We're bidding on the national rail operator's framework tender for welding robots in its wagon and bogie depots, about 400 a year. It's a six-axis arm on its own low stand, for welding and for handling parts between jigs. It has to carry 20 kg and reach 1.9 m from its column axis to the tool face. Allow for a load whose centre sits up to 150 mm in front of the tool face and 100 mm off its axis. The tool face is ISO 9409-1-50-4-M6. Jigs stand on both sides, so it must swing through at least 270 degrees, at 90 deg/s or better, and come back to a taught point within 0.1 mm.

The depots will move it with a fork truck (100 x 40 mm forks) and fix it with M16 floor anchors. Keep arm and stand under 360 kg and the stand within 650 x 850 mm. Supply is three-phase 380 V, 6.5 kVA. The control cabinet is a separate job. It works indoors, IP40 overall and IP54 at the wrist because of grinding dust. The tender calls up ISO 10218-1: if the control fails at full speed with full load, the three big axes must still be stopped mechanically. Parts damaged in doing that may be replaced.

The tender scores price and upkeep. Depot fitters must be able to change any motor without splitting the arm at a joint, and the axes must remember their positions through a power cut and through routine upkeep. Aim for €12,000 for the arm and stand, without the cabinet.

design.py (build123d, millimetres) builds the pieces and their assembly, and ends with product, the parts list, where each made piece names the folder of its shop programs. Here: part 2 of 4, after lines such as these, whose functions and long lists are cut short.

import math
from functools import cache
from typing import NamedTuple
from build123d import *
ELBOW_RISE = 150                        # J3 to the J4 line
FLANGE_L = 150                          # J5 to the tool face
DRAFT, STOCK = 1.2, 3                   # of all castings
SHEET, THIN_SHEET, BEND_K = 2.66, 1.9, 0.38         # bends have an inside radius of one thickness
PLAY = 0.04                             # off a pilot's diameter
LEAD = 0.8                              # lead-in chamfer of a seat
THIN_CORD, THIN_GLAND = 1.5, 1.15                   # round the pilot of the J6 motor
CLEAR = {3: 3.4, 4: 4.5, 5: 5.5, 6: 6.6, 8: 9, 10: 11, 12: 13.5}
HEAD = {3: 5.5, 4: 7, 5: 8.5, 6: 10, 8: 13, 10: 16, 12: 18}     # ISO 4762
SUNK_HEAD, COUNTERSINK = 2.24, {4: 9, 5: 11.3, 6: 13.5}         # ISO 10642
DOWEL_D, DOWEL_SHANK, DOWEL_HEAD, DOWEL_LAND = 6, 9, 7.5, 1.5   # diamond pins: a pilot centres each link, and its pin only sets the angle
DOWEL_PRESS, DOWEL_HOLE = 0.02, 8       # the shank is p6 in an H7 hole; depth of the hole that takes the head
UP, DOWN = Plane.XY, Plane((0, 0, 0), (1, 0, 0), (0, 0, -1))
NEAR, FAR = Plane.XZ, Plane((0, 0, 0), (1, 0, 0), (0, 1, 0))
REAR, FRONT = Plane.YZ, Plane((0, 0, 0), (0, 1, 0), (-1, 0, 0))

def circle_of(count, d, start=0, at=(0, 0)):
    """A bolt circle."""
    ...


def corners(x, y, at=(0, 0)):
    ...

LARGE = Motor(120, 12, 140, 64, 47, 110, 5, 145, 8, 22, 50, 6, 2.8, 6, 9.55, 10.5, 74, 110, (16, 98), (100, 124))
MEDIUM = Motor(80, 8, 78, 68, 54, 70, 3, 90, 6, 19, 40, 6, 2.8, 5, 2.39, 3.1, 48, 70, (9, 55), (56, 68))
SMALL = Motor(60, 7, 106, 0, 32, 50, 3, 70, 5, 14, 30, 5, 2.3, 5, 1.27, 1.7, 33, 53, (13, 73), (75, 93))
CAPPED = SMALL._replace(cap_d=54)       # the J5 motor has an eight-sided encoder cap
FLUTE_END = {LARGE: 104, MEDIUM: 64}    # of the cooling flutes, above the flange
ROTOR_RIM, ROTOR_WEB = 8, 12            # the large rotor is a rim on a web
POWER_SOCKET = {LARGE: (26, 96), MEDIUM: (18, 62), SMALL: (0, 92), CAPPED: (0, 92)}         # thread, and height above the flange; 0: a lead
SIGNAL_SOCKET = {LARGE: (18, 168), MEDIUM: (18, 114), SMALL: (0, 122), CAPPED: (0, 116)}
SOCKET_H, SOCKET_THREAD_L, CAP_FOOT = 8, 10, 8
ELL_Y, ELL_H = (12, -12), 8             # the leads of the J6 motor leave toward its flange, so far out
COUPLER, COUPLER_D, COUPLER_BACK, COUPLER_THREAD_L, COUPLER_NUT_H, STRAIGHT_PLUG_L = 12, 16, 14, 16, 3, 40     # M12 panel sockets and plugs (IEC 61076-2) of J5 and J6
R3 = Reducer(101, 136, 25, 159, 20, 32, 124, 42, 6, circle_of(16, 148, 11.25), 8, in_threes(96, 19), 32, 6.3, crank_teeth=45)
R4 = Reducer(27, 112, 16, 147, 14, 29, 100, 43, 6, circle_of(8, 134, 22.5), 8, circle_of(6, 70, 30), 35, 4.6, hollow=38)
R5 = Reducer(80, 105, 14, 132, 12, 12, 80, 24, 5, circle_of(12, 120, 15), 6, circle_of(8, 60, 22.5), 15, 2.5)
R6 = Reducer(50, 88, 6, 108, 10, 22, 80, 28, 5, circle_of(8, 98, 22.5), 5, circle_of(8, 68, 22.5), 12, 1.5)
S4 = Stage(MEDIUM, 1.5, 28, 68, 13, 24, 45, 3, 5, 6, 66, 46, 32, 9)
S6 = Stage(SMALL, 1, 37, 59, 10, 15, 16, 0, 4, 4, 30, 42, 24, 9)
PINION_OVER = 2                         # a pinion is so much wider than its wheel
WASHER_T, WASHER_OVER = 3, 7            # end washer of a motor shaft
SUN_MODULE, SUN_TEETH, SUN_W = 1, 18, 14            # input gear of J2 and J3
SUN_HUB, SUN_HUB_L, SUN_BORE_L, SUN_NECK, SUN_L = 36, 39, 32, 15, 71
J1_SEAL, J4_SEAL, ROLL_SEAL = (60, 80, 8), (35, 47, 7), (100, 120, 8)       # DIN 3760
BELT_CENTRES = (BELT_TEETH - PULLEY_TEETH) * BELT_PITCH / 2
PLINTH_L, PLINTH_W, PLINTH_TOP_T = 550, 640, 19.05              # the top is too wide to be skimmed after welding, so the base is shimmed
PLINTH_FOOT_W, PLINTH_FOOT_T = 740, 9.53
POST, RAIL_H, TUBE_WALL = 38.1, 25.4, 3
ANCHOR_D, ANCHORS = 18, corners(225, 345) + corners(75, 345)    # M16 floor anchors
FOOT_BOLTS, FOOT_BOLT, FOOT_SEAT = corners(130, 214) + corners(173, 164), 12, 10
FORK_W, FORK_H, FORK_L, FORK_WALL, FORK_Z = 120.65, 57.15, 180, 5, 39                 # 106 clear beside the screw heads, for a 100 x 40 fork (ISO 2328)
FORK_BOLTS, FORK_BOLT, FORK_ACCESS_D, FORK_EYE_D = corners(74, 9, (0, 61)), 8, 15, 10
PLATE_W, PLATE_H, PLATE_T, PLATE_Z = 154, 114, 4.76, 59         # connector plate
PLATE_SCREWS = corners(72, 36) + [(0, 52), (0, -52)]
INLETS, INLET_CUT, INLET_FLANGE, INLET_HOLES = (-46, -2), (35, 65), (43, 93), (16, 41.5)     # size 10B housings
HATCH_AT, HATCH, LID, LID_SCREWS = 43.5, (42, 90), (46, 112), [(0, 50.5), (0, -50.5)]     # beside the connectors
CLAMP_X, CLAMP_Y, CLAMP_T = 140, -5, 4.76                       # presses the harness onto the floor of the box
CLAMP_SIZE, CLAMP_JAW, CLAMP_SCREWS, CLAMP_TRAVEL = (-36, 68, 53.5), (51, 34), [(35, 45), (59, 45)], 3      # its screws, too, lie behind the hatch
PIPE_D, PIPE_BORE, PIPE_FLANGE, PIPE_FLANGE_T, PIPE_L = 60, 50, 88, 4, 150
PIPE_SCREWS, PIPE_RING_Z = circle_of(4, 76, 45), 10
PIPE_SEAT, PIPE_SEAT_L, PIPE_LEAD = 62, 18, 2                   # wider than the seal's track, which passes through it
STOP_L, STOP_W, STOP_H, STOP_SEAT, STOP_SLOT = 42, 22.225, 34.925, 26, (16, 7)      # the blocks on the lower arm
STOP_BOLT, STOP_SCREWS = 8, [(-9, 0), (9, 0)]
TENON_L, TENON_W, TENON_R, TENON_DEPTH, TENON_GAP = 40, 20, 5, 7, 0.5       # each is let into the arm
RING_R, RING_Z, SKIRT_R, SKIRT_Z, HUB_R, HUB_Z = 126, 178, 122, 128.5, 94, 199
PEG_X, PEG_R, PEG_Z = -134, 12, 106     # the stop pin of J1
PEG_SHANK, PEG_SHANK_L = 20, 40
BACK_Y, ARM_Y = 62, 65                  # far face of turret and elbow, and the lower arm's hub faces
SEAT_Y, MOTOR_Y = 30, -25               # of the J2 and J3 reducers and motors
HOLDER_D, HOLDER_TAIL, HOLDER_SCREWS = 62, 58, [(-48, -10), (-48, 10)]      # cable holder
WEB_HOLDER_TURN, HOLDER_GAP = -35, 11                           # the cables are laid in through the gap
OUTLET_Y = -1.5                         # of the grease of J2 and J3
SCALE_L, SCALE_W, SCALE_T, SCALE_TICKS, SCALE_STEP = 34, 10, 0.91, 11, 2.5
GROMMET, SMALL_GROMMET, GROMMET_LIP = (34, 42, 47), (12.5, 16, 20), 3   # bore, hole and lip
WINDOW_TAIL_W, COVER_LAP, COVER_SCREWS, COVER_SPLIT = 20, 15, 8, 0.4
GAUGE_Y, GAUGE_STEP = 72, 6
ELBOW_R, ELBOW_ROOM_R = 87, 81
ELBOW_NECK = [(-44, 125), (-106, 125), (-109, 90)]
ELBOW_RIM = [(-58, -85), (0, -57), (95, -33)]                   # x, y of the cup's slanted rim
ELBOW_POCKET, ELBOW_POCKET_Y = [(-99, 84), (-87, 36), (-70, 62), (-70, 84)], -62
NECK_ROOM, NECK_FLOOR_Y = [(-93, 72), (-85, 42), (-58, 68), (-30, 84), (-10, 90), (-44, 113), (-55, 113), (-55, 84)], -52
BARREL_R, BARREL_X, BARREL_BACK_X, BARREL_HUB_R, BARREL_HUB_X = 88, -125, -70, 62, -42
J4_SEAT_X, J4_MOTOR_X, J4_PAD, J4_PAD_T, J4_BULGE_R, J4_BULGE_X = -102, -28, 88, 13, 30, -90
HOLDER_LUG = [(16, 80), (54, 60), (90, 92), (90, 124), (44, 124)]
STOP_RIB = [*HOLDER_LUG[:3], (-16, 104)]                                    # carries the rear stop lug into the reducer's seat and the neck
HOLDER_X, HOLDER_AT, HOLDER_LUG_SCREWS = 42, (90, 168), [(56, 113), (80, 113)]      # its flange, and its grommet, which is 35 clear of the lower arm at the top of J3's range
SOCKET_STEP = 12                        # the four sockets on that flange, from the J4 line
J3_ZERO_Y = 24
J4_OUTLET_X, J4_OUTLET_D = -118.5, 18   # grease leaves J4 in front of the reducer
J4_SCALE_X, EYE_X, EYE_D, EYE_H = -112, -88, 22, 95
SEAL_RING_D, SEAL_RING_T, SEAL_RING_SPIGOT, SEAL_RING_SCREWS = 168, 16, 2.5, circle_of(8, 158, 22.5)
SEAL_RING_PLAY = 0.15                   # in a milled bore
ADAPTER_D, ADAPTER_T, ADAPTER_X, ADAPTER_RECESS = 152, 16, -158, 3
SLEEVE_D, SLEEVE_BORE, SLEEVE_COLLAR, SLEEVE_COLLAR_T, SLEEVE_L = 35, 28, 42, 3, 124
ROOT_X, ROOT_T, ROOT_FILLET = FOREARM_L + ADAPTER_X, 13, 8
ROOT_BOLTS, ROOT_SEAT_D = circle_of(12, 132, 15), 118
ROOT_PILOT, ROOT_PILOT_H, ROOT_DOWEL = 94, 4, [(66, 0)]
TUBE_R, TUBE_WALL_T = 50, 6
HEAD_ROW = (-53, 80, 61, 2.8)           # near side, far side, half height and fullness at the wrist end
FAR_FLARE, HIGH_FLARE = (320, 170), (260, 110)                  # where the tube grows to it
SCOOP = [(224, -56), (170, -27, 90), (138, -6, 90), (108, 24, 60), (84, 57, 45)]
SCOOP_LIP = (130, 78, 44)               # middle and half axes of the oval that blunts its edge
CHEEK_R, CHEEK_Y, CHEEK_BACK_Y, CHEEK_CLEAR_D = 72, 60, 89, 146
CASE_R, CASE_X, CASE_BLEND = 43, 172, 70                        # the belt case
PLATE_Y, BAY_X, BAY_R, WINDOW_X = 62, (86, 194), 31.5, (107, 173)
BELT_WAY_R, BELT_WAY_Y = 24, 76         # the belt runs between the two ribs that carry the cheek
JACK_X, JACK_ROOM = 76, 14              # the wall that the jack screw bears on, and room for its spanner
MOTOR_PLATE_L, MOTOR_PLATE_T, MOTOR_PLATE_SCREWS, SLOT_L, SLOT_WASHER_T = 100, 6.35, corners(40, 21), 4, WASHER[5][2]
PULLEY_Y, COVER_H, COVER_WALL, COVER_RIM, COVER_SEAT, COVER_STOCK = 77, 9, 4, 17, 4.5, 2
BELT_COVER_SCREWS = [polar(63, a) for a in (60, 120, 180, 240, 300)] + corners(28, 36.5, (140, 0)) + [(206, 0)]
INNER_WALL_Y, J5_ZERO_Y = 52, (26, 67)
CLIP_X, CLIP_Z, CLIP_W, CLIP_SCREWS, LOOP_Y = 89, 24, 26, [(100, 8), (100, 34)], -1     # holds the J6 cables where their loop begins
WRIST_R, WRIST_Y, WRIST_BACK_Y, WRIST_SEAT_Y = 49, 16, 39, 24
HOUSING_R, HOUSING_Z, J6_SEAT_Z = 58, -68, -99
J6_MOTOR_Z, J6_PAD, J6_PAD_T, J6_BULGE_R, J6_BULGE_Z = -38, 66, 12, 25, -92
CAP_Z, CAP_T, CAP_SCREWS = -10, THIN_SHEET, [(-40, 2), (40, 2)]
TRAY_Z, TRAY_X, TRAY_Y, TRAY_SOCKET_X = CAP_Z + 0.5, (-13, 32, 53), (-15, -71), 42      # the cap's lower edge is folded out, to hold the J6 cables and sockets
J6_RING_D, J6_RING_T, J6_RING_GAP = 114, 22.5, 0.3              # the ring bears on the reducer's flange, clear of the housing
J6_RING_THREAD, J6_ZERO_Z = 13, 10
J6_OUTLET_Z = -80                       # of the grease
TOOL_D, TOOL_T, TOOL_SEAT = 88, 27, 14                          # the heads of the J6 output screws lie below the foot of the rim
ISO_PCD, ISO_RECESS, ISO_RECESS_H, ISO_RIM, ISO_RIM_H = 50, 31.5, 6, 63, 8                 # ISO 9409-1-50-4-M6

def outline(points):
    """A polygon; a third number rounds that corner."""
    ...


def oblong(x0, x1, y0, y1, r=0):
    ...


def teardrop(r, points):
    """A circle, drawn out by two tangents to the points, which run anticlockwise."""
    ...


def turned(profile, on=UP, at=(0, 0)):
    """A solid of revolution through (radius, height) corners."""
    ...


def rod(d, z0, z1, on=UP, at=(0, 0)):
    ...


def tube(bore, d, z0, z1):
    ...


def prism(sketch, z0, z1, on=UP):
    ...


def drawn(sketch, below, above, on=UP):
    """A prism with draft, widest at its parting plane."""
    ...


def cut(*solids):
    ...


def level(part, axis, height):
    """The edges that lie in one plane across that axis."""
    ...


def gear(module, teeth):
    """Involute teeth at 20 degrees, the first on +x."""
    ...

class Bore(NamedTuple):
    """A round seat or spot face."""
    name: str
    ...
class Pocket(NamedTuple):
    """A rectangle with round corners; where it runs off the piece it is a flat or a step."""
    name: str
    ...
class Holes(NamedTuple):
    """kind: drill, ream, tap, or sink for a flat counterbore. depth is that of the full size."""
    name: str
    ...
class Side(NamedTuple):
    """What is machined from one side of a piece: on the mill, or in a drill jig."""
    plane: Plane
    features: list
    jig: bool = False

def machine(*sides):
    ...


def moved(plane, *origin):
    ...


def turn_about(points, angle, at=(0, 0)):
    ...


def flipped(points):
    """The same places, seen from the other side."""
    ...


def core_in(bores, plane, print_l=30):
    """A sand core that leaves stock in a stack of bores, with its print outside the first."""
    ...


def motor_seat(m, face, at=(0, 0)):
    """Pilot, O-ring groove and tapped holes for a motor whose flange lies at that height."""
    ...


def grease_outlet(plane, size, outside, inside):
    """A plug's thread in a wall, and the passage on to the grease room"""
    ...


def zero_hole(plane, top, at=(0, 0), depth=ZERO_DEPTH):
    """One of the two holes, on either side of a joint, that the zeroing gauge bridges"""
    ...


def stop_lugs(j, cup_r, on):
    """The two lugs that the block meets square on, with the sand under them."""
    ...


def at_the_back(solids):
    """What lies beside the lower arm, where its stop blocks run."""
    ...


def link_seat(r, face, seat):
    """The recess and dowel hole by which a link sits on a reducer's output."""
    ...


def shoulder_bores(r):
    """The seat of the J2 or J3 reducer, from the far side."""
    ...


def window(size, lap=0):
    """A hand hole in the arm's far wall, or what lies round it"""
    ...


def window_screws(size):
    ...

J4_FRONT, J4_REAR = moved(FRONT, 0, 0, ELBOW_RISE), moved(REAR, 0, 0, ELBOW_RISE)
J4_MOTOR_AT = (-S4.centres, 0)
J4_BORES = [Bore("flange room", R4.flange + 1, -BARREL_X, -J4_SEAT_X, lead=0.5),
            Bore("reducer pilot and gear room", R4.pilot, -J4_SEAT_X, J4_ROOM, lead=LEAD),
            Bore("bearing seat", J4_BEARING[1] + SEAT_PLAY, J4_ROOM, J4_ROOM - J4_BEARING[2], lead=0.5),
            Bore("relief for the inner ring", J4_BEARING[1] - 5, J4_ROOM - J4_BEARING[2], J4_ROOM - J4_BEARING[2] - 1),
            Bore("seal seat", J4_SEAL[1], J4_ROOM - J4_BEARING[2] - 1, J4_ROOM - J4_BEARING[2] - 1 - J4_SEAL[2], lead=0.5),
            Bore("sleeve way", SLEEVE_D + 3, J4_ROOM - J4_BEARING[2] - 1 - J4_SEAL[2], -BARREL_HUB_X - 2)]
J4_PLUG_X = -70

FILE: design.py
ELBOW_SIDES = {
    "lug": Side(FAR, [Holes("cable holder", "tap", 6, flipped(HOLDER_LUG_SCREWS), BACK_Y, 16)], jig=True),
    "far": Side(FAR, shoulder_bores(R3)[:2]),
    "reducer": Side(FAR, [Holes("reducer screws", "tap", R3.bolt, R3.bolts, SEAT_Y, 17)], jig=True),
    "near": Side(NEAR, [Bore("motor pad", 2 * ELBOW_ROOM_R - 0.6, STOCK - MOTOR_Y, -MOTOR_Y), *motor_seat(LARGE, -MOTOR_Y)[:2]]),
    "motor": Side(NEAR, motor_seat(LARGE, -MOTOR_Y)[2:], jig=True),
    "front": Side(J4_FRONT, [
        Bore("barrel face", 2 * EYE_H + 4, STOCK + 2 - BARREL_X, -BARREL_X), *J4_BORES,
        Holes("reducer screws", "tap", R4.bolt, R4.bolts, -J4_SEAT_X, 13),
        Holes("seal ring screws", "tap", 4, SEAL_RING_SCREWS, -BARREL_X, 10)]),
    "rear": Side(J4_REAR, [
        Pocket("motor pad", (-S4.centres - J4_PAD / 2 - 2, -S4.centres + J4_PAD / 2 + 8), (-J4_PAD / 2 - 2, J4_PAD / 2 + 2), J4_MOTOR_X + 24, J4_MOTOR_X, 10),
        *motor_seat(MEDIUM, J4_MOTOR_X, J4_MOTOR_AT),
        Bore("pinion room", S4.room, J4_MOTOR_X - MEDIUM.pilot_h, J4_BULGE_X + 8, J4_MOTOR_AT)]),
    "outlet": grease_outlet(moved(REAR, 0, OUTLET_Y, 0), 8, ELBOW_R, shoulder_bores(R3)[2].d / 2 - STOCK),
    "eye": Side(UP, [Holes("grease plug", "tap", 8, [(EYE_X + 12, 0)], ELBOW_RISE + EYE_H, EYE_H - R4.pilot / 2 + 3)], jig=True),
    "J4 outlet": Side(UP, [Holes("grease plug", "tap", 6, [(J4_OUTLET_X, 0)], ELBOW_RISE + EYE_H, EYE_H - R4.flange / 2 + 2)], jig=True),
    "zero": zero_hole(moved(REAR, 0, J3_ZERO_Y, 0), ELBOW_R),
    "bulge": Side(NEAR, [Holes("grease plug", "tap", 6, [(J4_PLUG_X, ELBOW_RISE)], S4.centres + J4_BULGE_R, J4_BULGE_R - S4.room / 2 + 2)], jig=True)}


def elbow_lugs():
    """The rear one carries the cable holder too."""
    front, rear = stop_lugs(3, ELBOW_R, NEAR)
    return [front, rear + drawn(outline([(*p, 4) for p in HOLDER_LUG]), -BACK_Y, 0, NEAR)]


@cache
def elbow_body():
    with BuildPart() as cup:
        add(drawn(teardrop(ELBOW_R, [(*p, 8) for p in ELBOW_NECK]), -BACK_Y, -ELBOW_RIM[0][1], NEAR))
        cut(prism(outline([*ELBOW_RIM, (ELBOW_RIM[-1][0], -100), (ELBOW_RIM[0][0], -100)]), -100, ELBOW_RISE))
    with BuildPart() as barrel:
        add(turned([(0, BARREL_X - 8), (BARREL_R, BARREL_X - 8), (BARREL_R, BARREL_BACK_X - 5, 10), (BARREL_HUB_R, BARREL_BACK_X + 5, 6),
                    (BARREL_HUB_R - 3, BARREL_HUB_X + 4), (0, BARREL_HUB_X + 4)], J4_REAR))
        add(drawn(oblong(BARREL_X - STOCK - 2, BARREL_HUB_X, 0, 2 * ELBOW_RISE), -100, 100, NEAR), mode=Mode.INTERSECT)
    with BuildPart() as pad:
        reach = S4.centres + J4_PAD / 2
        add(drawn(oblong(BARREL_BACK_X - 20, J4_MOTOR_X + STOCK + 1, ELBOW_RISE - J4_PAD / 2 - 2, ELBOW_RISE + J4_PAD / 2 + 2), 0, reach + 1, NEAR))
        add(prism(oblong(-reach, 10, -J4_PAD / 2 - 1, J4_PAD / 2 + 1, 10), -100, 0, J4_REAR), mode=Mode.INTERSECT)
        flank = [(BARREL_BACK_X - 14, 0), (BARREL_BACK_X - 14, -BARREL_R + 3), (J4_MOTOR_X - 32, -BARREL_R - 2, 20), (J4_MOTOR_X - J4_PAD_T + 3, -reach - 2), (0, -reach - 2),
                 (0, J4_PAD / 2 - S4.centres), (BARREL_HUB_X - 4, J4_PAD / 2 - S4.centres), (BARREL_HUB_X - 4, 0)]
        add(prism(outline(flank), 0, 2 * ELBOW_RISE), mode=Mode.INTERSECT)
    with BuildPart() as p:
        add([cup.part, barrel.part, pad.part, *at_the_back(elbow_lugs())])
        add([stop_lugs(3, ELBOW_R, NEAR)[1], drawn(outline([(*at, 4) for at in STOP_RIB]), -BACK_Y, 0, NEAR)])
        add(turned([(0, J4_BULGE_X - 2), (J4_BULGE_R, J4_BULGE_X, 7), (J4_BULGE_R, J4_MOTOR_X - 6), (0, J4_MOTOR_X - 6)], J4_REAR, J4_MOTOR_AT))
        add(turned([(0, ELBOW_RISE + 50), (EYE_D / 2 + 2, ELBOW_RISE + 50), (EYE_D / 2, ELBOW_RISE + EYE_H, 2), (0, ELBOW_RISE + EYE_H)], at=(EYE_X + 12, 0)))
        add(turned([(0, ELBOW_RISE + 80), (J4_OUTLET_D / 2 + 1, ELBOW_RISE + 80), (J4_OUTLET_D / 2, ELBOW_RISE + EYE_H, 2), (0, ELBOW_RISE + EYE_H)], at=(J4_OUTLET_X, 0)))
        add(drawn(oblong(J4_SCALE_X - 7, J4_SCALE_X + 7, ELBOW_RISE - 19, ELBOW_RISE + 19, 2), 0, 9, NEAR.offset(BARREL_R - 8.5)))
    return p.part


@cache
def elbow_cores():
    cup = rod(2 * ELBOW_ROOM_R, STOCK - MOTOR_Y, 25 - ELBOW_RIM[0][1], NEAR)
    pocket = prism(outline([(*p, 3) for p in ELBOW_POCKET]), -ELBOW_POCKET_Y, -ELBOW_RIM[0][1], NEAR)
    through = [*shoulder_bores(R3)[:3], shoulder_bores(R3)[3]._replace(floor=MOTOR_Y - 2 * STOCK)]
    neck = prism(outline([(*p, 3) for p in NECK_ROOM]), -BACK_Y, -NECK_FLOOR_Y, NEAR)
    return [cup, core_in(through, FAR), pocket, neck, core_in(J4_BORES[:3], J4_FRONT)]


def make_elbow_housing():
    with BuildPart() as p:
        add(elbow_body())
        cut(*elbow_cores())
        machine(*ELBOW_SIDES.values())
    return p.part


# ================================================================ forearm
def forearm_section(x, wall):
    """Round along the tube; toward the wrist it grows higher, fuller and out to the cheek's side."""
    ease = lambda a, b: (t := min(max((a - x) / (a - b), 0), 1)) * t * (3 - 2 * t)
    near, far, high, full = HEAD_ROW
    y0, y1 = -TUBE_R + (near + TUBE_R) * ease(*HIGH_FLARE) + wall, TUBE_R + (far - TUBE_R) * ease(*FAR_FLARE) - wall
    half, power = TUBE_R + (high - TUBE_R) * ease(*HIGH_FLARE) - wall, 2 + (full - 2) * ease(*FAR_FLARE)
    rim = [(c / (k := (abs(c) ** power + abs(s) ** power) ** (1 / power)), s / k) for c, s in circle_of(24, 2, 15)]
    return Wire([Edge.make_spline([Vector(x, (y0 + y1) / 2 + (y1 - y0) / 2 * c, half * s) for c, s in rim], periodic=True, parameters=list(range(25)))])


def forearm_loft(x0, x1, wall=0):
    return Solid.make_loft([forearm_section(x0 + (x1 - x0) * k / 20, wall) for k in range(21)])


def belt_case(inset=0):
    """Outline of the cheek and its cover."""
    with BuildSketch() as s:
        Circle(CHEEK_R - inset)
        SlotCenterPoint((CASE_X / 2, 0), (CASE_X, 0), 2 * (CASE_R - inset))
        fillet(s.vertices().filter_by_position(Axis.X, 20, CHEEK_R), CASE_BLEND + inset)
    return s.sketch.face()


J5_MOTOR_AT = (BELT_CENTRES, 0)
PLATE_HOLES = turn_about(MOTOR_PLATE_SCREWS, 0, J5_MOTOR_AT)
FOREARM_SIDES = {
    "near": Side(NEAR, [
        Bore("cheek face", CHEEK_CLEAR_D, STOCK + 2 - CHEEK_Y, -CHEEK_Y),
        Bore("reducer pilot", R5.pilot, -CHEEK_Y, -BELT_WAY_Y - 1, lead=LEAD),
        Holes("reducer screws", "tap", R5.bolt, R5.bolts, -CHEEK_Y, 3 * R5.bolt)]),
    "far": Side(FAR, [
        Pocket("cover face", (-CHEEK_R - 2, CASE_X + CASE_R + 2), (-CHEEK_R - 2, CHEEK_R + 2), CHEEK_BACK_Y + STOCK + 2, CHEEK_BACK_Y),
        Pocket("way of the belt", (R5.pilot / 2 - 15, BAY_X[0] + 10), (-BELT_WAY_R, BELT_WAY_R), CHEEK_BACK_Y, BELT_WAY_Y, 6),
        Pocket("seat of the motor plate", BAY_X, (-BAY_R, BAY_R), CHEEK_BACK_Y, PLATE_Y, 6),
        Pocket("motor window", WINDOW_X, (-BAY_R, BAY_R), PLATE_Y, PLATE_Y - 13, 6),
        Pocket("room for the jack screw", (JACK_X, JACK_X + 18), (-JACK_ROOM, JACK_ROOM), BELT_WAY_Y, PLATE_Y - 1.6, 6),
        Holes("motor plate screws", "tap", 5, PLATE_HOLES, PLATE_Y, 13),
        Holes("cover screws", "tap", 4, BELT_COVER_SCREWS, CHEEK_BACK_Y, 10)]),
    "root": Side(REAR, [
        Bore("root face", ADAPTER_D + 4, ROOT_X + STOCK + 1, ROOT_X),
        Bore("root pilot", ROOT_PILOT, ROOT_X, ROOT_X - ROOT_PILOT_H - 1, lead=LEAD),
        Holes("dowel", "ream", DOWEL_D, ROOT_DOWEL, ROOT_X, DOWEL_SHANK),
        Holes("root screws", "drill", CLEAR[6], ROOT_BOLTS, ROOT_X, ROOT_T + STOCK + 1)]),
    "clip": Side(NEAR, [Holes("cable clip", "tap", 4, CLIP_SCREWS, -INNER_WALL_Y, 7.2)], jig=True),
    "zero": zero_hole(UP, CHEEK_R, (0, J5_ZERO_Y[1]))}


@cache
def forearm_body():
    front = ROOT_X - ROOT_T - STOCK + 1
    with BuildPart() as flange:
        add(turned([(0, front - 34), (TUBE_R - 2, front - 34), (TUBE_R + 1, front - 0.6, ROOT_FILLET),
                    (ADAPTER_D / 2, front + 0.4), (ADAPTER_D / 2, ROOT_X + 8), (0, ROOT_X + 8)], REAR))
        add(drawn(oblong(0, ROOT_X + STOCK + 1, -100, 100), -100, 100), mode=Mode.INTERSECT)
    with BuildPart() as cheek:
        add(prism(belt_case(), CHEEK_Y - 20, CHEEK_BACK_Y + 8, FAR))
        add(drawn(oblong(-100, 300, CHEEK_Y - STOCK - 1, CHEEK_BACK_Y + STOCK + 1), -100, 100), mode=Mode.INTERSECT)
    with BuildPart() as p:
        add([forearm_loft(40, ROOT_X - 5), flange.part, cheek.part])
    return p.part


@cache
def forearm_scoop():
    """The scoop that bares the J5 motor; it runs on as a core print."""
    return drawn(outline([(SCOOP[0][0], -85), *SCOOP, (20, SCOOP[-1][1]), (20, -85)]), -85, 85)


@cache
def forearm_cores():
    with BuildPart() as p:
        add(forearm_loft(60, ROOT_X + 35, TUBE_WALL_T))
        cut(prism(oblong(0, 400, INNER_WALL_Y, 100), -100, 100))
    j5_room = rod(R5.pilot - 2 * STOCK, CHEEK_Y - 5, CHEEK_BACK_Y + 5, FAR)
    return [p.part, forearm_scoop(), j5_room, prism(Pos(SCOOP_LIP[0], 0) * Face(Wire([Edge.make_ellipse(*SCOOP_LIP[1:])])), 0, 70, NEAR)]


def make_forearm():
    with BuildPart() as p:
        add(forearm_body())
        cut(*forearm_cores())
        cut(REAR.location * tube(ROOT_SEAT_D, ADAPTER_D + 4, ROOT_X - ROOT_T - 2 * STOCK, ROOT_X - ROOT_T))      # the seat of the washers
        machine(*FOREARM_SIDES.values())
    return p.part


BELT_COVER_SIDES = {
    "rim": Side(DOWN, [Pocket("rim", (-CHEEK_R - 2, CASE_X + CASE_R + 2), (-CHEEK_R - 2, CHEEK_R + 2), COVER_STOCK, 0),
                       Holes("screws", "drill", CLEAR[4], BELT_COVER_SCREWS, 0, COVER_SEAT + 1)]),
    "top": Side(UP, [Holes("screw heads", "sink", 8, BELT_COVER_SCREWS, COVER_H, COVER_H - COVER_SEAT)])}


@cache
def belt_cover_block(inset, height, blend):
    """The outside of the cover, or its room"""
    with BuildPart() as p:
        add(drawn(belt_case(inset), 0, height + COVER_STOCK, UP.offset(-COVER_STOCK)))
        fillet(level(p.part, Axis.Z, height), blend)
    return p.part


COVER_BODY, COVER_ROOM = (0, COVER_H, 6), (COVER_RIM, COVER_H - COVER_WALL, 3)


def make_belt_cover():
    with BuildPart() as p:
        add(belt_cover_block(*COVER_BODY))
        cut(belt_cover_block(*COVER_ROOM))
        machine(*BELT_COVER_SIDES.values())
    return p.part


# ================================================================ wrist body
J6_MOTOR_AT = (0, -S6.centres)
J5_OUTPUT_Y = CHEEK_Y - R5.out_z
J6_SCALE_Z, J6_PLUG_Z, J6_ROOM_D = -86, -66, S6.module * (S6.wheel + 2) + 4
WRIST_SIDES = {
    "under": Side(DOWN, [
        Bore("reducer seat", 2 * HOUSING_R + 2, STOCK + 1 - J6_SEAT_Z, -J6_SEAT_Z),
        Bore("reducer pilot", R6.pilot, -J6_SEAT_Z, -J6_SEAT_Z - R6.pilot_l - 0.5, lead=0.5),
        Bore("gear room", J6_ROOM_D, -J6_SEAT_Z - R6.pilot_l - 0.5, -J6_SEAT_Z - S6.seat - S6.width - 1),
        Holes("ring screws", "tap", R6.bolt, R6.bolts, -J6_SEAT_Z, J6_RING_THREAD)]),
    "top": Side(UP, [
        Pocket("motor pad", (-J6_PAD / 2 - 2, J6_PAD / 2 + 2), (-S6.centres - J6_PAD / 2 - 2, -S6.centres + J6_PAD / 2 + 2), J6_MOTOR_Z + STOCK + 1, J6_MOTOR_Z),
        Pocket("seat of the cap", (-WRIST_R - 12, WRIST_R + 12), (WRIST_Y - 20, WRIST_Y), WRIST_R, CAP_Z),
        Bore("motor O-ring recess", SMALL.pilot + 4, J6_MOTOR_Z, J6_MOTOR_Z - THIN_GLAND, J6_MOTOR_AT),
        motor_seat(SMALL, J6_MOTOR_Z, J6_MOTOR_AT)[0]._replace(lead=0),
        Holes("motor screws", "tap", SMALL.bolt, circle_of(4, SMALL.pcd, 45, J6_MOTOR_AT), J6_MOTOR_Z, J6_PAD_T + 2.5),
        Bore("pinion room", S6.room, J6_MOTOR_Z - SMALL.pilot_h, J6_BULGE_Z + 5.5, J6_MOTOR_AT)]),
    "far": Side(FAR, [
        Bore("joint face", 2 * WRIST_R + 22, WRIST_BACK_Y + STOCK, WRIST_BACK_Y), *link_seat(R5, WRIST_BACK_Y, J5_OUTPUT_Y),
        Holes("output screws", "drill", CLEAR[R5.out_bolt], R5.out_bolts, J5_OUTPUT_Y, J5_OUTPUT_Y - WRIST_SEAT_Y + 2)]),
    "near": Side(NEAR, [Holes("screw heads", "sink", 13, R5.out_bolts, STOCK - WRIST_Y, WRIST_SEAT_Y - WRIST_Y + STOCK)]),
    "zero": zero_hole(UP, WRIST_R, (0, J5_ZERO_Y[0])),
    "outlet": grease_outlet(moved(REAR, 0, 0, J6_OUTLET_Z), 5, HOUSING_R, J6_ROOM_D / 2),
    "cap": Side(NEAR, [Holes("cap screws", "tap", 4, CAP_SCREWS, -WRIST_Y, 9),
                       Holes("grease plug", "tap", 4, [(0, J6_PLUG_Z)], S6.centres + J6_BULGE_R, J6_BULGE_R - S6.room / 2 + 2)], jig=True)}


@cache
def wrist_body():
    with BuildPart() as plate:
        add(prism(teardrop(WRIST_R, [(-WRIST_R + 6, HOUSING_Z - 8), (WRIST_R - 6, HOUSING_Z - 8)]), -60, 0, NEAR))
        add(drawn(oblong(WRIST_Y - STOCK, WRIST_BACK_Y + STOCK - 0.5, -120, 60), -60, 60, REAR), mode=Mode.INTERSECT)
        add(rod(2 * HOUSING_R - 2, -120, 60), mode=Mode.INTERSECT)
    with BuildPart() as housing:
        add(rod(2 * HOUSING_R, -120, 0))
        add(drawn(oblong(-70, 70, J6_SEAT_Z - STOCK - 0.5, HOUSING_Z), -70, 70, REAR), mode=Mode.INTERSECT)
    with BuildPart() as pad:
        y0, y1 = -S6.centres - J6_PAD / 2, -S6.centres + J6_PAD / 2
        add(drawn(oblong(y0, y1, J6_MOTOR_Z - J6_PAD_T, J6_MOTOR_Z + STOCK), -J6_PAD / 2, J6_PAD / 2, REAR))
        add(prism(oblong(-J6_PAD / 2, J6_PAD / 2, y0 - 0.5, y1 + 0.5, 8), -60, 0), mode=Mode.INTERSECT)
    with BuildPart() as p:
        add([plate.part, housing.part, pad.part])
        add(turned([(0, J6_BULGE_Z - 1), (J6_BULGE_R, J6_BULGE_Z, 3), (J6_BULGE_R, J6_MOTOR_Z - 4), (0, J6_MOTOR_Z - 4)], at=J6_MOTOR_AT))
        add(drawn(oblong(-19, 19, -7, 7, 2), 0, 8, moved(FRONT, 7.5 - HOUSING_R, 0, J6_SCALE_Z)))
    return p.part


def make_wrist_body():
    with BuildPart() as p:
        add(wrist_body())
        machine(*WRIST_SIDES.values())
    return p.part


def keyway(m, z0, z1):
    return prism(oblong(0, m.shaft / 2 + m.keyway, -m.key / 2, m.key / 2), z0, z1)


def wheel_holes(s):
    return Side(UP, [Holes("screws", "drill", CLEAR[s.bolt], s.bolts, s.width, s.width + 0.5, COUNTERSINK[s.bolt])], jig=True)


def wheel_bore(s):
    height = s.width + s.boss
    return [(s.hub / 2 + 0.5, height), (s.hub / 2, height - 0.5), (s.hub / 2, 0.5), (s.hub / 2 + 0.5, 0)]


def make_wheel(s):
    with BuildPart() as p:
        extrude(gear(s.module, s.wheel), s.width)
        if s.boss:
            add(rod(s.hub + 6, s.width, s.width + s.boss))
        cut(turned([(0, s.width + s.boss), *wheel_bore(s), (0, 0)]))
        machine(wheel_holes(s))
    return p.part


def pinion_bore(s):
    """From the hub's end, which bears on the shoulder of the motor shaft."""
    r, washer = s.motor.shaft / 2, (s.motor.shaft + WASHER_OVER + 1) / 2
    end = [(r, s.sunk), (washer, s.sunk), (washer, 0)] if s.sunk else [(r, 0)]
    return [(r + 0.5, s.pinion_l), (r, s.pinion_l - 0.5), *end]


def make_pinion(s):
    with BuildPart() as p:
        extrude(gear(s.module, s.pinion), s.width + PINION_OVER)
        add(rod(s.pinion_hub, s.width + PINION_OVER, s.pinion_l))
        cut(turned([(0, s.pinion_l), *pinion_bore(s), (0, 0)]), keyway(s.motor, 0, s.pinion_l))
    return p.part


SUN_FILLET, SUN_RELIEF = 1.5, 3         # at the neck; chip room at the end of the blind keyway

SUN_OUTSIDE = [(SUN_HUB / 2, 0), (SUN_HUB / 2, SUN_HUB_L - 1), (SUN_HUB / 2 - 1, SUN_HUB_L), (SUN_NECK / 2, SUN_HUB_L, SUN_FILLET), (SUN_NECK / 2, SUN_L - SUN_W)]
SUN_INSIDE = [(LARGE.shaft / 2 + 0.5, 0), (LARGE.shaft / 2, 0.5), (LARGE.shaft / 2, SUN_BORE_L - SUN_RELIEF),
              *((LARGE.shaft / 2 + LARGE.keyway + 0.5, z) for z in (SUN_BORE_L - SUN_RELIEF, SUN_BORE_L))]


@cache
def make_input_gear():
    with BuildPart() as p:
        add(turned([(0, 0), *SUN_OUTSIDE, (0, SUN_L - SUN_W)]))
        extrude(UP.offset(SUN_L - SUN_W) * gear(SUN_MODULE, SUN_TEETH), SUN_W)
        cut(turned([(0, 0), *SUN_INSIDE, (0, SUN_BORE_L)]))
        cut(rod(CLEAR[LARGE.end_screw], 0, SUN_L), keyway(LARGE, 0, SUN_BORE_L - SUN_RELIEF))
    return p.part


# ================================================================ turned pieces
PIPE_OUTSIDE = [(PIPE_FLANGE / 2, -PIPE_FLANGE_T), (PIPE_FLANGE / 2, 0), ((PIPE_SEAT - PLAY) / 2, 0), ((PIPE_SEAT - PLAY) / 2, PIPE_SEAT_L - 2),
                ((PIPE_D - PLAY) / 2, PIPE_SEAT_L), ((PIPE_D - PLAY) / 2, PIPE_L - 3), (PIPE_D / 2 - 1, PIPE_L)]
PIPE_INSIDE = [(PIPE_BORE / 2 + 1.5, PIPE_L), (PIPE_BORE / 2, PIPE_L - 1.5), (PIPE_BORE / 2, 3 - PIPE_FLANGE_T), (PIPE_BORE / 2 + 3, -PIPE_FLANGE_T)]
PIPE_GROOVE_W = 3.15
PIPE_GROOVE = (PIPE_RING_Z - PIPE_GROOVE_W / 2, PIPE_RING_Z + PIPE_GROOVE_W / 2)
PIPE_HOLES = Side(DOWN, [Holes("screws", "drill", CLEAR[4], PIPE_SCREWS, PIPE_FLANGE_T, PIPE_FLANGE_T + 0.5)], jig=True)


def make_cable_pipe():
    with BuildPart() as p:
        add(turned(PIPE_OUTSIDE + PIPE_INSIDE))
        cut(tube(PIPE_SEAT - 4, PIPE_SEAT + 1, *PIPE_GROOVE))
        machine(PIPE_HOLES)
    return p.part


PEG_HEAD_L = SKIRT_Z - PEG_Z
PEG_OUTSIDE = [(PEG_R - 3, -PEG_HEAD_L), (PEG_R, 3 - PEG_HEAD_L), (PEG_R, 0), ((PEG_SHANK - PLAY) / 2, 0),
               ((PEG_SHANK - PLAY) / 2, PEG_SHANK_L - 2), (PEG_SHANK / 2 - 0.5, PEG_SHANK_L)]


def make_stop_pin():
    with BuildPart() as p:
        add(turned([(0, -PEG_HEAD_L), *PEG_OUTSIDE, (0, PEG_SHANK_L)]))
    return p.part


ADAPTER_H = ADAPTER_T + ROOT_PILOT_H
SLEEVE_FIT_L = ADAPTER_H - ADAPTER_RECESS
SLEEVE_OUTSIDE = [(SLEEVE_COLLAR / 2, -SLEEVE_COLLAR_T), (SLEEVE_COLLAR / 2, 0), ((SLEEVE_D + 1 - 2 * PLAY) / 2, 0), ((SLEEVE_D + 1 - 2 * PLAY) / 2, SLEEVE_FIT_L - 2),
                  (SLEEVE_D / 2, SLEEVE_FIT_L), (SLEEVE_D / 2, SLEEVE_L - 3), (SLEEVE_D / 2 - 1, SLEEVE_L)]
SLEEVE_INSIDE = [(SLEEVE_BORE / 2 + 1, SLEEVE_L), (SLEEVE_BORE / 2, SLEEVE_L - 1), (SLEEVE_BORE / 2, 2 - SLEEVE_COLLAR_T), (SLEEVE_BORE / 2 + 2, -SLEEVE_COLLAR_T)]


def make_cable_sleeve():
    with BuildPart() as p:
        add(turned(SLEEVE_OUTSIDE + SLEEVE_INSIDE))
    return p.part


SEAL_RING_PILOT = R4.flange + 1 - SEAL_RING_PLAY
SEAL_RING_OUTSIDE = [(SEAL_RING_PILOT / 2 - 0.5, -SEAL_RING_SPIGOT), (SEAL_RING_PILOT / 2, 0.5 - SEAL_RING_SPIGOT), (SEAL_RING_PILOT / 2, 0),
                     (SEAL_RING_D / 2, 0), (SEAL_RING_D / 2, SEAL_RING_T - 1), (SEAL_RING_D / 2 - 1, SEAL_RING_T)]
SEAL_RING_LIP = 1.5
SEAL_RING_INSIDE = [(R4.out / 2 + 4, SEAL_RING_T), (R4.out / 2 + 4, SEAL_RING_T - SEAL_RING_LIP), (ROLL_SEAL[1] / 2, SEAL_RING_T - SEAL_RING_LIP),
                    (ROLL_SEAL[1] / 2, 1 - SEAL_RING_SPIGOT), (ROLL_SEAL[1] / 2 + 1, -SEAL_RING_SPIGOT)]
SEAL_RING_HOLES = Side(UP, [Holes("screws", "drill", CLEAR[4], SEAL_RING_SCREWS, SEAL_RING_T, SEAL_RING_T + 0.5),
                            Holes("screw heads", "sink", 7.5, SEAL_RING_SCREWS, SEAL_RING_T, 4.5)])


def gauge_holes(d, z):
    """Two holes in a rim for the zeroing gauge."""
    return Side(moved(FRONT, 0, 0, z), [Holes("holes of the zeroing gauge", "tap", 5, [(-GAUGE_STEP, 0), (GAUGE_STEP, 0)], d / 2, 7)], jig=True)


def make_seal_ring():
    with BuildPart() as p:
        add(turned(SEAL_RING_OUTSIDE + SEAL_RING_INSIDE))
        machine(SEAL_RING_HOLES, gauge_holes(SEAL_RING_D, SEAL_RING_T / 2))
    return p.part


ADAPTER_OUTSIDE = [(ADAPTER_D / 2 - 0.5, 0), (ADAPTER_D / 2, 0.5), (ADAPTER_D / 2, ADAPTER_T - 0.5), (ADAPTER_D / 2 - 0.5, ADAPTER_T),
                   ((ROOT_PILOT - PLAY) / 2, ADAPTER_T), ((ROOT_PILOT - PLAY) / 2, ADAPTER_H - 0.5), (ROOT_PILOT / 2 - 0.5, ADAPTER_H)]
ADAPTER_INSIDE = [((SLEEVE_D + 2) / 2, ADAPTER_H), ((SLEEVE_D + 1) / 2, ADAPTER_H - 0.5), ((SLEEVE_D + 1) / 2, ADAPTER_RECESS),
                  (R4.out / 2, ADAPTER_RECESS), (R4.out / 2, 0.5), (R4.out / 2 + 0.5, 0)]
ADAPTER_HOLES = Side(UP, [Holes("carrier screws", "drill", CLEAR[R4.out_bolt], R4.out_bolts, ADAPTER_H, ADAPTER_H),
                          Holes("forearm screws", "tap", 6, ROOT_BOLTS, ADAPTER_T, ADAPTER_T + 2),
                          Holes("dowel", "ream", DOWEL_D, ROOT_DOWEL, ADAPTER_T, DOWEL_HOLE)])
ADAPTER_BACK = Side(DOWN, [Holes("dowel", "ream", DOWEL_D, R4.dowel, -ADAPTER_RECESS, DOWEL_SHANK)], jig=True)


def make_forearm_adapter():
    with BuildPart() as p:
        add(turned(ADAPTER_OUTSIDE + ADAPTER_INSIDE))
        machine(ADAPTER_HOLES, ADAPTER_BACK, gauge_holes(ADAPTER_D, ADAPTER_T / 2))
    return p.part


J6_RING_OUTSIDE = [(J6_RING_D / 2 - 0.5, J6_RING_GAP), (J6_RING_D / 2, J6_RING_GAP + 0.5), (J6_RING_D / 2, J6_RING_T - 1), (J6_RING_D / 2 - 1, J6_RING_T)]
J6_RING_INSIDE = [(R6.pilot / 2 + 0.1, J6_RING_T), (R6.pilot / 2 + 0.1, R6.flange_t), (R6.flange / 2 + 0.1, R6.flange_t), (R6.flange / 2 + 0.1, J6_RING_GAP + 0.8), (R6.flange / 2 + 0.6, J6_RING_GAP)]
J6_RING_HOLES = Side(UP, [Holes("screws", "drill", CLEAR[R6.bolt], R6.bolts, J6_RING_T, J6_RING_T - R6.flange_t + 0.5)], jig=True)
J6_RING_ZERO = zero_hole(moved(FRONT, 0, 0, (R6.flange_t + J6_RING_T) / 2), J6_RING_D / 2)


def make_j6_ring():
    with BuildPart() as p:
        add(turned(J6_RING_OUTSIDE + J6_RING_INSIDE))
        machine(J6_RING_HOLES, J6_RING_ZERO)
    return p.part


TOOL_RECESS = -J6_SEAT_Z + R6.out_z - FLANGE_L + TOOL_T
TOOL_FOOT = TOOL_T - ISO_RIM_H
TOOL_OUTSIDE = [(TOOL_D / 2 - 0.5, 0), (TOOL_D / 2, 0.5), (TOOL_D / 2, TOOL_FOOT - 1), (TOOL_D / 2 - 1, TOOL_FOOT),
                (ISO_RIM / 2, TOOL_FOOT), (ISO_RIM / 2, TOOL_T - 0.5), (ISO_RIM / 2 - 0.5, TOOL_T)]
TOOL_INSIDE = [(ISO_RECESS / 2 + 0.5, TOOL_T), (ISO_RECESS / 2, TOOL_T - 0.5), (ISO_RECESS / 2, TOOL_T - ISO_RECESS_H), (8, TOOL_T - ISO_RECESS_H),
               (8, TOOL_RECESS), (R6.out / 2, TOOL_RECESS), (R6.out / 2, 0.5), (R6.out / 2 + 0.5, 0)]
TOOL_SIDES = {
    "face": Side(UP, [Holes("output screws", "drill", CLEAR[R6.out_bolt], R6.out_bolts, TOOL_T, TOOL_T - TOOL_RECESS + 0.3),
                      Holes("screw heads", "sink", 9.5, R6.out_bolts, TOOL_T, TOOL_SEAT),
                      Holes("ISO 9409 screws", "tap", 6, circle_of(4, ISO_PCD, 45), TOOL_T, 12),
                      Holes("ISO 9409 dowel", "ream", DOWEL_D, [(ISO_PCD / 2, 0)], TOOL_T, 8)]),
    "back": Side(DOWN, [Holes("dowel", "ream", DOWEL_D, R6.dowel, -TOOL_RECESS, DOWEL_SHANK)], jig=True),
    "zero": zero_hole(moved(FRONT, 0, 0, J6_ZERO_Z), TOOL_D / 2)}


def make_tool_flange():
    with BuildPart() as p:
        add(turned(TOOL_OUTSIDE + TOOL_INSIDE))
        machine(*TOOL_SIDES.values())
    return p.part


# ================================================================ plate, tube and bar
PLINTH_TOP_HOLES = Side(UP, [Holes("foot bolts", "tap", FOOT_BOLT, FOOT_BOLTS, PLINTH_TOP_T, PLINTH_TOP_T + 4)], jig=True)


def plinth_top_flat():
    return oblong(-PLINTH_L / 2, PLINTH_L / 2, -PLINTH_W / 2, PLINTH_W / 2, 3)


def make_plinth_top():
    with BuildPart() as p:
        extrude(plinth_top_flat(), PLINTH_TOP_T)
        machine(PLINTH_TOP_HOLES)
    return p.part


def pierced(sketch, *holes):
    """A flat with round holes, each given as (diameter, places)."""
    with BuildSketch() as s:
        add(sketch)
        for d, spots in holes:
            with Locations(*spots):
                Circle(d / 2, mode=Mode.SUBTRACT)
    return s.sketch.face()


def plinth_foot_flat():
    return pierced(oblong(-PLINTH_L / 2, PLINTH_L / 2, -PLINTH_FOOT_W / 2, PLINTH_FOOT_W / 2, 10), (ANCHOR_D, ANCHORS))


def make_plinth_foot():
    with BuildPart() as p:
        extrude(plinth_foot_flat(), PLINTH_FOOT_T)
    return p.part


@cache
def make_box_tube(w, h, length, wall=TUBE_WALL):
    with BuildPart() as p:
        with BuildSketch():
            RectangleRounded(w, h, wall + 1)
            RectangleRounded(w - 2 * wall, h - 2 * wall, 1, mode=Mode.SUBTRACT)
        extrude(amount=length / 2, both=True)
    return p.part


FORK_SPOTS = [(z - FORK_Z - FORK_H / 2, x) for x, z in FORK_BOLTS]
FORK_SIDES = [Side(REAR, [Holes("way for the key", "drill", FORK_ACCESS_D, FORK_SPOTS, FORK_W / 2, FORK_WALL + 1)], jig=True),
              Side(REAR, [Holes("screws", "drill", CLEAR[FORK_BOLT], FORK_SPOTS, FORK_WALL - FORK_W / 2, FORK_WALL + 1)], jig=True),
              Side(FAR, [Holes("hole for a lashing hook", "drill", FORK_EYE_D, [(0, 0)], FORK_H / 2, FORK_WALL + 1)], jig=True)]


@cache
def make_fork_pocket():
    with BuildPart() as p:
        add(make_box_tube(FORK_W, FORK_H, FORK_L, FORK_WALL))
        machine(*FORK_SIDES)
    return p.part


TENON = Pocket("tenon", ((PLAY - TENON_L) / 2, (TENON_L - PLAY) / 2), (PLAY - TENON_W / 2, TENON_W / 2 - PLAY), 0, -TENON_DEPTH - TENON_GAP, TENON_R + 0.5)
STOP_HOLES = Side(UP, [Pocket("slot for the screw heads", (-STOP_SLOT[0], STOP_SLOT[0]), (-STOP_SLOT[1], STOP_SLOT[1]), STOP_H, STOP_SEAT, 6),
                       Holes("screws", "drill", CLEAR[STOP_BOLT], STOP_SCREWS, STOP_SEAT, STOP_SEAT + 0.5)])


@cache
def make_stop_block():
    with BuildPart() as p:
        add(prism(oblong(-STOP_L / 2, STOP_L / 2, -STOP_W / 2, STOP_W / 2), -TENON.floor, STOP_H))
        add(prism(oblong(*TENON.x, *TENON.y, TENON.r), 0, -TENON.floor))
        machine(STOP_HOLES)
    return p.part


INLET_SCREWS = [p for y in INLETS for p in corners(*INLET_HOLES, (y, 0))]
CONNECTOR_PLATE_HOLES = Side(UP, [Holes("connector and lid screws", "tap", 4, INLET_SCREWS + turn_about(LID_SCREWS, 0, (HATCH_AT, 0)), PLATE_T, PLATE_T + 2),
                                  Holes("plate screws", "drill", CLEAR[4], PLATE_SCREWS, PLATE_T, PLATE_T + 1)], jig=True)


def connector_plate_flat():
    with BuildSketch() as s:
        RectangleRounded(PLATE_W, PLATE_H, 4)
        with Locations(*[(y, 0) for y in INLETS]):
            RectangleRounded(*INLET_CUT, 2, mode=Mode.SUBTRACT)
        with Locations((HATCH_AT, 0)):
            RectangleRounded(*HATCH, 2, mode=Mode.SUBTRACT)
    return s.sketch.face()


def make_connector_plate():
    with BuildPart() as p:
        extrude(connector_plate_flat(), PLATE_T)
        machine(CONNECTOR_PLATE_HOLES)
    return p.part


def hatch_lid_flat():
    return pierced(oblong(-LID[0] / 2, LID[0] / 2, -LID[1] / 2, LID[1] / 2, 3), (CLEAR[4], LID_SCREWS))


def make_hatch_lid():
    with BuildPart() as p:
        extrude(hatch_lid_flat(), SHEET)
    return p.part


def arm_cover_flat(size):
    """Half a cover. Two of them, one turned over, close round the harness."""
    with BuildSketch() as s:
        add(pierced(window(size, COVER_LAP), (CLEAR[4], window_screws(size)), (GROMMET[1], [(0, 0)])))
        add(oblong(-200, COVER_SPLIT / 2, -200, 200), mode=Mode.SUBTRACT)
    return s.sketch.face()


@cache
def make_arm_cover(size):
    with BuildPart() as p:
        extrude(arm_cover_flat(size), SHEET)
    return p.part


def with_eye(sketch, grommet, at, gap, bearing):
    """The hole for a grommet, and a gap from it out to the edge."""
    with BuildSketch() as s:
        add(pierced(sketch, (grommet[1], [at])))
        add(Pos(*at) * oblong(0, 50, -gap / 2, gap / 2).rotate(Axis.Z, bearing), mode=Mode.SUBTRACT)
    return s.sketch.face()


def cable_holder_flat():
    return with_eye(pierced(teardrop(HOLDER_D / 2, [(-HOLDER_TAIL, 19, 5), (-HOLDER_TAIL, -19, 5)]), (CLEAR[6], HOLDER_SCREWS)), GROMMET, (0, 0), HOLDER_GAP, 0)


def make_cable_holder():
    with BuildPart() as p:
        extrude(cable_holder_flat(), SHEET)
    return p.part


class Angle(NamedTuple):
    """Sheet with one square bend along x, whose outer corner is the origin. The foot lies toward +y; the flange stands up, and its sketch's y is its height."""
    t: float
    span: tuple
    foot: Face
    flange: Face

    @property
    def allowance(self):
        return math.pi / 2 * (1 + BEND_K) * self.t

    @property
    def flat(self):
        start = 2 * self.t - self.allowance
        return (self.foot + oblong(*self.span, start, 2 * self.t) + Pos(0, start + 2 * self.t) * Rot(180, 0, 0) * -self.flange).face()


def folded(angle):
    t = angle.t
    with BuildPart() as p:
        add(prism(angle.foot, 0, t))
        add(REAR.location * Pos(2 * t, 2 * t) * tube(2 * t, 4 * t, *angle.span) & prism(oblong(*angle.span, 0, 2 * t), 0, 2 * t))
        add(prism(angle.flange, -t, 0, NEAR))
    return p.part


def on_holder(x, z):
    """From J3 to the foot of the elbow's holder."""
    return ELBOW_RISE - z, x - HOLDER_X


HOLDER_SOCKETS = corners(SOCKET_STEP, SOCKET_STEP, (0, BACK_Y + SHEET))


def elbow_holder_sheet():
    """Its foot holds the harness, its flange the sockets of J5 and J6."""
    (x, y), r, half, bend = on_holder(*HOLDER_AT), HOLDER_D / 2, 2 * SOCKET_STEP, 2 * SHEET
    low, wide = (v + 9 for v in on_holder(*HOLDER_LUG_SCREWS[1]))
    foot = outline([(x - r, bend, 10), (low, bend, 3), (low, wide, 6), (x + r / 2, y + r, 20), (x - r, y + r, r - 2)])
    foot = with_eye(pierced(foot, (CLEAR[6], [on_holder(*at) for at in HOLDER_LUG_SCREWS])), GROMMET, (x, y), HOLDER_GAP, 90)
    top = BACK_Y + SHEET + half
    return Angle(SHEET, (-half, half), foot, pierced(outline([(-half, bend), (half, bend), (half, top, 6), (-half, top, 6)]), (COUPLER + 0.4, HOLDER_SOCKETS)))


def make_elbow_holder():
    return folded(elbow_holder_sheet())


CLIP_HOLES, CLIP_EYE, SMALL_GAP = [(CLIP_Z - z, x - CLIP_X) for x, z in CLIP_SCREWS], (0, INNER_WALL_Y - LOOP_Y), 6.5


def cable_clip_sheet():
    half, bend, end, top = CLIP_W / 2, 2 * THIN_SHEET, CLIP_HOLES[0][1] + 6, CLIP_EYE[1] + CLIP_W / 2
    x0, x1 = CLIP_HOLES[1][0] - 6, CLIP_HOLES[0][0] + 6
    foot = pierced(outline([(x0, bend), (x1, bend), (x1, end, 3), (x0, end, 3)]), (CLEAR[4], CLIP_HOLES))
    flange = outline([(-half, bend), (half, bend), (half, top, 9), (-half, top, 9)])
    return Angle(THIN_SHEET, (-half, half), foot, with_eye(flange, SMALL_GROMMET, CLIP_EYE, SMALL_GAP, 90))


def make_cable_clip():
    return folded(cable_clip_sheet())


def cable_clamp_flat():
    """Its legs stand clear of the floor by what it can be pushed down."""
    (left, right, h), (jaw_w, jaw_h) = CLAMP_SIZE, CLAMP_JAW
    with BuildSketch() as s:
        add(oblong(left, right, CLAMP_TRAVEL / 2 + 1, h, 3))
        add(oblong(-jaw_w / 2, jaw_w / 2, -jaw_h, jaw_h, 14), mode=Mode.SUBTRACT)
        with Locations(*CLAMP_SCREWS):
            SlotCenterToCenter(CLAMP_TRAVEL, CLEAR[5] + 0.5, rotation=90, mode=Mode.SUBTRACT)
    return s.sketch.face()


def make_cable_clamp():
    with BuildPart() as p:
        extrude(cable_clamp_flat(), CLAMP_T)
    return p.part


MOTOR_PLATE_HOLES = Side(UP, [Bore("motor pilot", SMALL.pilot, MOTOR_PLATE_T, -0.5, lead=0.5), Holes("motor screws", "tap", SMALL.bolt, SMALL.bolts, MOTOR_PLATE_T, MOTOR_PLATE_T + 2)])
JACK_HOLE = Side(moved(FRONT, 0, 0, MOTOR_PLATE_T / 2), [Holes("jack screw", "tap", 4, [(0, 0)], MOTOR_PLATE_L / 2, 13)], jig=True)


def motor_plate_flat():
    with BuildSketch() as s:
        RectangleRounded(MOTOR_PLATE_L, 2 * BAY_R - 0.6, 6)
        Circle(SMALL.pilot / 2 - 1, mode=Mode.SUBTRACT)
        with Locations(*MOTOR_PLATE_SCREWS):
            SlotCenterToCenter(SLOT_L, CLEAR[5] + 0.5, mode=Mode.SUBTRACT)
    return s.sketch.face()


def make_motor_plate():
    with BuildPart() as p:
        extrude(motor_plate_flat(), MOTOR_PLATE_T)
        machine(MOTOR_PLATE_HOLES, JACK_HOLE)
    return p.part


TRAY_EYE, TRAY_SOCKETS = (0, WRIST_Y - LOOP_Y), [(TRAY_SOCKET_X, WRIST_Y + S6.centres - y) for y in ELL_Y]


def wrist_cap_sheet():
    """The tray has its grommet on the J5 axis, and passes round the J6 motor to the sockets."""
    bend, (x0, x1, x2), (h1, h2) = 2 * CAP_T, TRAY_X, (WRIST_Y - y for y in TRAY_Y)
    with BuildSketch() as cap:
        add(Pos(0, -TRAY_Z) * pierced(Face(Wire.make_circle(WRIST_R - 1)), (CLEAR[4], CAP_SCREWS)))
        add(oblong(-WRIST_R, WRIST_R, -WRIST_R, bend), mode=Mode.SUBTRACT)
    end = WRIST_R - 2
    tray = outline([(x0, bend), (end, bend), (end, h1 - 10), (x2, h1), (x2, h2, 6), (x1, h2, 6), (x1, h1, 2), (x0, h1, 3)])
    return Angle(CAP_T, (x0, end), cap.sketch.face(), with_eye(pierced(tray, (COUPLER + 0.4, TRAY_SOCKETS)), SMALL_GROMMET, TRAY_EYE, SMALL_GAP, 180))


def make_wrist_cap():
    return folded(wrist_cap_sheet())


SCALE_MARKS = [((k - SCALE_TICKS // 2) * SCALE_STEP, 7 if k % 5 == 0 else 4) for k in range(SCALE_TICKS)]
TICK_W, TICK_H = 0.15, 0.3


def scale_flat():
    return oblong(-SCALE_L / 2, SCALE_L / 2, -SCALE_W / 2, SCALE_W / 2, 1)


@cache
def make_scale_plate():
    with BuildPart() as p:
        extrude(scale_flat(), SCALE_T)
        cut(*(prism(oblong(x - TICK_W / 2, x + TICK_W / 2, 1 - SCALE_W / 2, 1 + long - SCALE_W / 2), SCALE_T - TICK_H, SCALE_T) for x, long in SCALE_MARKS))
    return p.part


# ================================================================ bought motors
def motor_rows(m):
    """The shaft's diameter inside, and the width of the bearings."""
    return m.shaft + 6, round(0.09 * m.length)


def motor_sockets(m):
    """Thread, height and foot of the power and the encoder socket."""
    return [(*POWER_SOCKET[m], m.frame / 2), (*SIGNAL_SOCKET[m], (m.cap_d or m.frame) / 2)]


@cache
def make_motor_frame(m):
    half, end, (shaft, race) = m.frame / 2, m.length + m.cap_l, motor_rows(m)
    notch, cap = m.pcd / 2 / math.sqrt(2) - HEAD[m.bolt] / 2 - 2, m.cap_d / 2
    with BuildSketch() as body:
        Rectangle(m.frame - 1, m.frame - 1)
        with Locations(*corners(notch + half, notch + half)):
            RectangleRounded(2 * half, 2 * half, HEAD[m.bolt] / 2 + 2, mode=Mode.SUBTRACT)
        chamfer(body.vertices().filter_by(lambda v: max(abs(v.X), abs(v.Y)) > half - 1), m.frame / 40)
    with BuildPart() as p:
        with BuildSketch():
            Rectangle(m.frame, m.frame)
            Circle(m.pcd / 2 + m.bolt - 0.5, mode=Mode.INTERSECT)
            with Locations(*m.bolts):
                Circle(CLEAR[m.bolt] / 2, mode=Mode.SUBTRACT)
        extrude(amount=m.flange_t)
        extrude(body.sketch, m.length if m.cap_d else end)
        if m is CAPPED:
            with BuildSketch(UP.offset(m.length)):
                RegularPolygon(cap, 8, major_radius=False, rotation=22.5)
            extrude(amount=m.cap_l)
        elif m.cap_d:
            add(turned([(0, m.length), (cap, m.length), (cap - 1, end, 3), (0, end)]))
        if m.frame == SMALL.frame:
            chamfer(p.edges().group_by(Axis.Z)[-1], 1)
        if m is LARGE:
            add(prism(oblong(-cap - 1, cap + 1, -cap - 1, cap + 1, 6), m.length, m.length + CAP_FOOT))
            add([rod(HEAD[3], m.length, m.length + CAP_FOOT + 3, at=at) for at in corners(cap - 4, cap - 4)])
            cut(*(rod(HEAD[4] + 1, m.length - 2, m.length, at=at) for at in corners(half - 8, notch - 8)))
        if m.frame > SMALL.frame:
            flutes = [k * m.frame / 16 for k in range(-4, 5)]
            cut(*(prism(oblong(half - 2.5, half, y - 1.2, y + 1.2), m.flange_t + 5, FLUTE_END[m]).rotate(Axis.Z, a) for y in flutes for a in (0, 90, 180, 270)))
        seam = m.length - 8 if m.cap_d else m.length
        cut(*(prism(oblong(half - 1.1, half, -half, half), seam, seam + 0.8).rotate(Axis.Z, a) for a in (0, 90, 180, 270)))
        add(turned([(0, -m.pilot_h), ((m.pilot - PLAY) / 2 - 0.5, -m.pilot_h), ((m.pilot - PLAY) / 2, 0.5 - m.pilot_h), ((m.pilot - PLAY) / 2, 0), (0, 0)]))
        for (thread, z, foot), y in zip(motor_sockets(m), ELL_Y):
            if m is SMALL:
                add(prism(oblong(y - 6, y + 6, z - 7, z + 7, 2), foot - 4, foot + ELL_H + 4, REAR))
            elif thread:
                add(prism(oblong(-thread / 2 - 4, thread / 2 + 4, z - thread / 2 - 4, z + thread / 2 + 4, 3), foot - 8, foot + SOCKET_H, REAR))
                add(rod(thread, foot, foot + SOCKET_H + SOCKET_THREAD_L, REAR, (0, z)))
            else:
                add(prism(oblong(-8, 8, z - 7, z + 7, 2), foot - 4, foot + 2, REAR))
        room, seat, top = m.stator_d / 2, shaft, m.length - race - 2
        cut(turned([(0, -m.pilot_h), (shaft / 2 + 0.2, -m.pilot_h), (shaft / 2 + 0.2, 1), (seat, 1), (seat, 1 + race), (room, 1 + race), (room, top), (seat, top),
                    (seat, top + race), (encoder_d(m) / 2, top + race), (encoder_d(m) / 2, end - 4), (0, end - 4)]))
    return p.part


def encoder_d(m):
    return 0.7 * (m.cap_d or m.frame)


@cache
def make_stator(m):
    z0, z1 = m.stator_z
    r0, r1 = m.rotor_d / 2 + 0.5, m.stator_d / 2
    with BuildPart() as p:
        add(turned([(r0, z0 + 6), (r0 + 2, z0 + 6), (r0 + 2, z0, 2), (r1 - 2, z0, 2), (r1 - 2, z0 + 6), (r1, z0 + 6),
                    (r1, z1 - 6), (r1 - 2, z1 - 6), (r1 - 2, z1, 2), (r0 + 2, z1, 2), (r0 + 2, z1 - 6), (r0, z1 - 6)]))
    return p.part


def shaft_key(m, z0, z1):
    return prism(oblong(0, m.shaft / 2 + m.keyway - 0.3, (PLAY - m.key) / 2, (m.key - PLAY) / 2), z0, z1)


END_THREAD = 20


@cache
def make_rotor(m):
    (z0, z1), (shaft, _) = m.stator_z, motor_rows(m)
    r, drum = (m.shaft - PLAY / 2) / 2, m.rotor_d / 2
    with BuildPart() as p:
        add(turned([(0, -m.shaft_l), (r - 0.5, -m.shaft_l), (r, 0.5 - m.shaft_l), (r, -m.shoulder), (shaft / 2, -m.shoulder), (shaft / 2, z0 + 6), (drum, z0 + 6),
                    (drum, z1 - 6), (shaft / 2, z1 - 6), (shaft / 2, m.length), (4, m.length), (4, m.length + 16), (0, m.length + 16)]))
        if m is LARGE:
            cut(*(tube(shaft, m.rotor_d - 2 * ROTOR_RIM, end, (z0 + z1 + side * ROTOR_WEB) / 2) for end, side in ((z0, -1), (z1, 1))))
        add(shaft_key(m, 3 - m.shaft_l, -m.shoulder - 3))
        cut(rod(m.end_screw, -m.shaft_l, END_THREAD - m.shaft_l))
    return p.part


@cache
def make_brake(m):
    (z0, z1), (shaft, _) = m.brake_z, motor_rows(m)
    with BuildPart() as p:
        add(tube(shaft + 0.4, m.stator_d, z0, z1))
        cut(tube(shaft + 8, m.stator_d + 1, z0 + 2, z0 + 4))
    return p.part


@cache
def make_encoder(m):
    with BuildPart() as p:
        add(rod(encoder_d(m), m.length + 3, m.length + 22))
        cut(rod(8.2, m.length, m.length + 17))
    return p.part


@cache
def make_race(bore, d, width):
    """A sealed bearing inside a bought unit."""
    with BuildPart() as p:
        add(tube(bore, d, 0, width))
        cut(*(tube(bore + (d - bore) / 4, d - (d - bore) / 4, z, z + 0.6) for z in (0, width - 0.6)))
    return p.part


def motor_bearings(m):
    shaft, race = motor_rows(m)
    return [Pos(0, 0, z) * make_race(shaft, 2 * shaft, race) for z in (1, m.length - race - 2)]
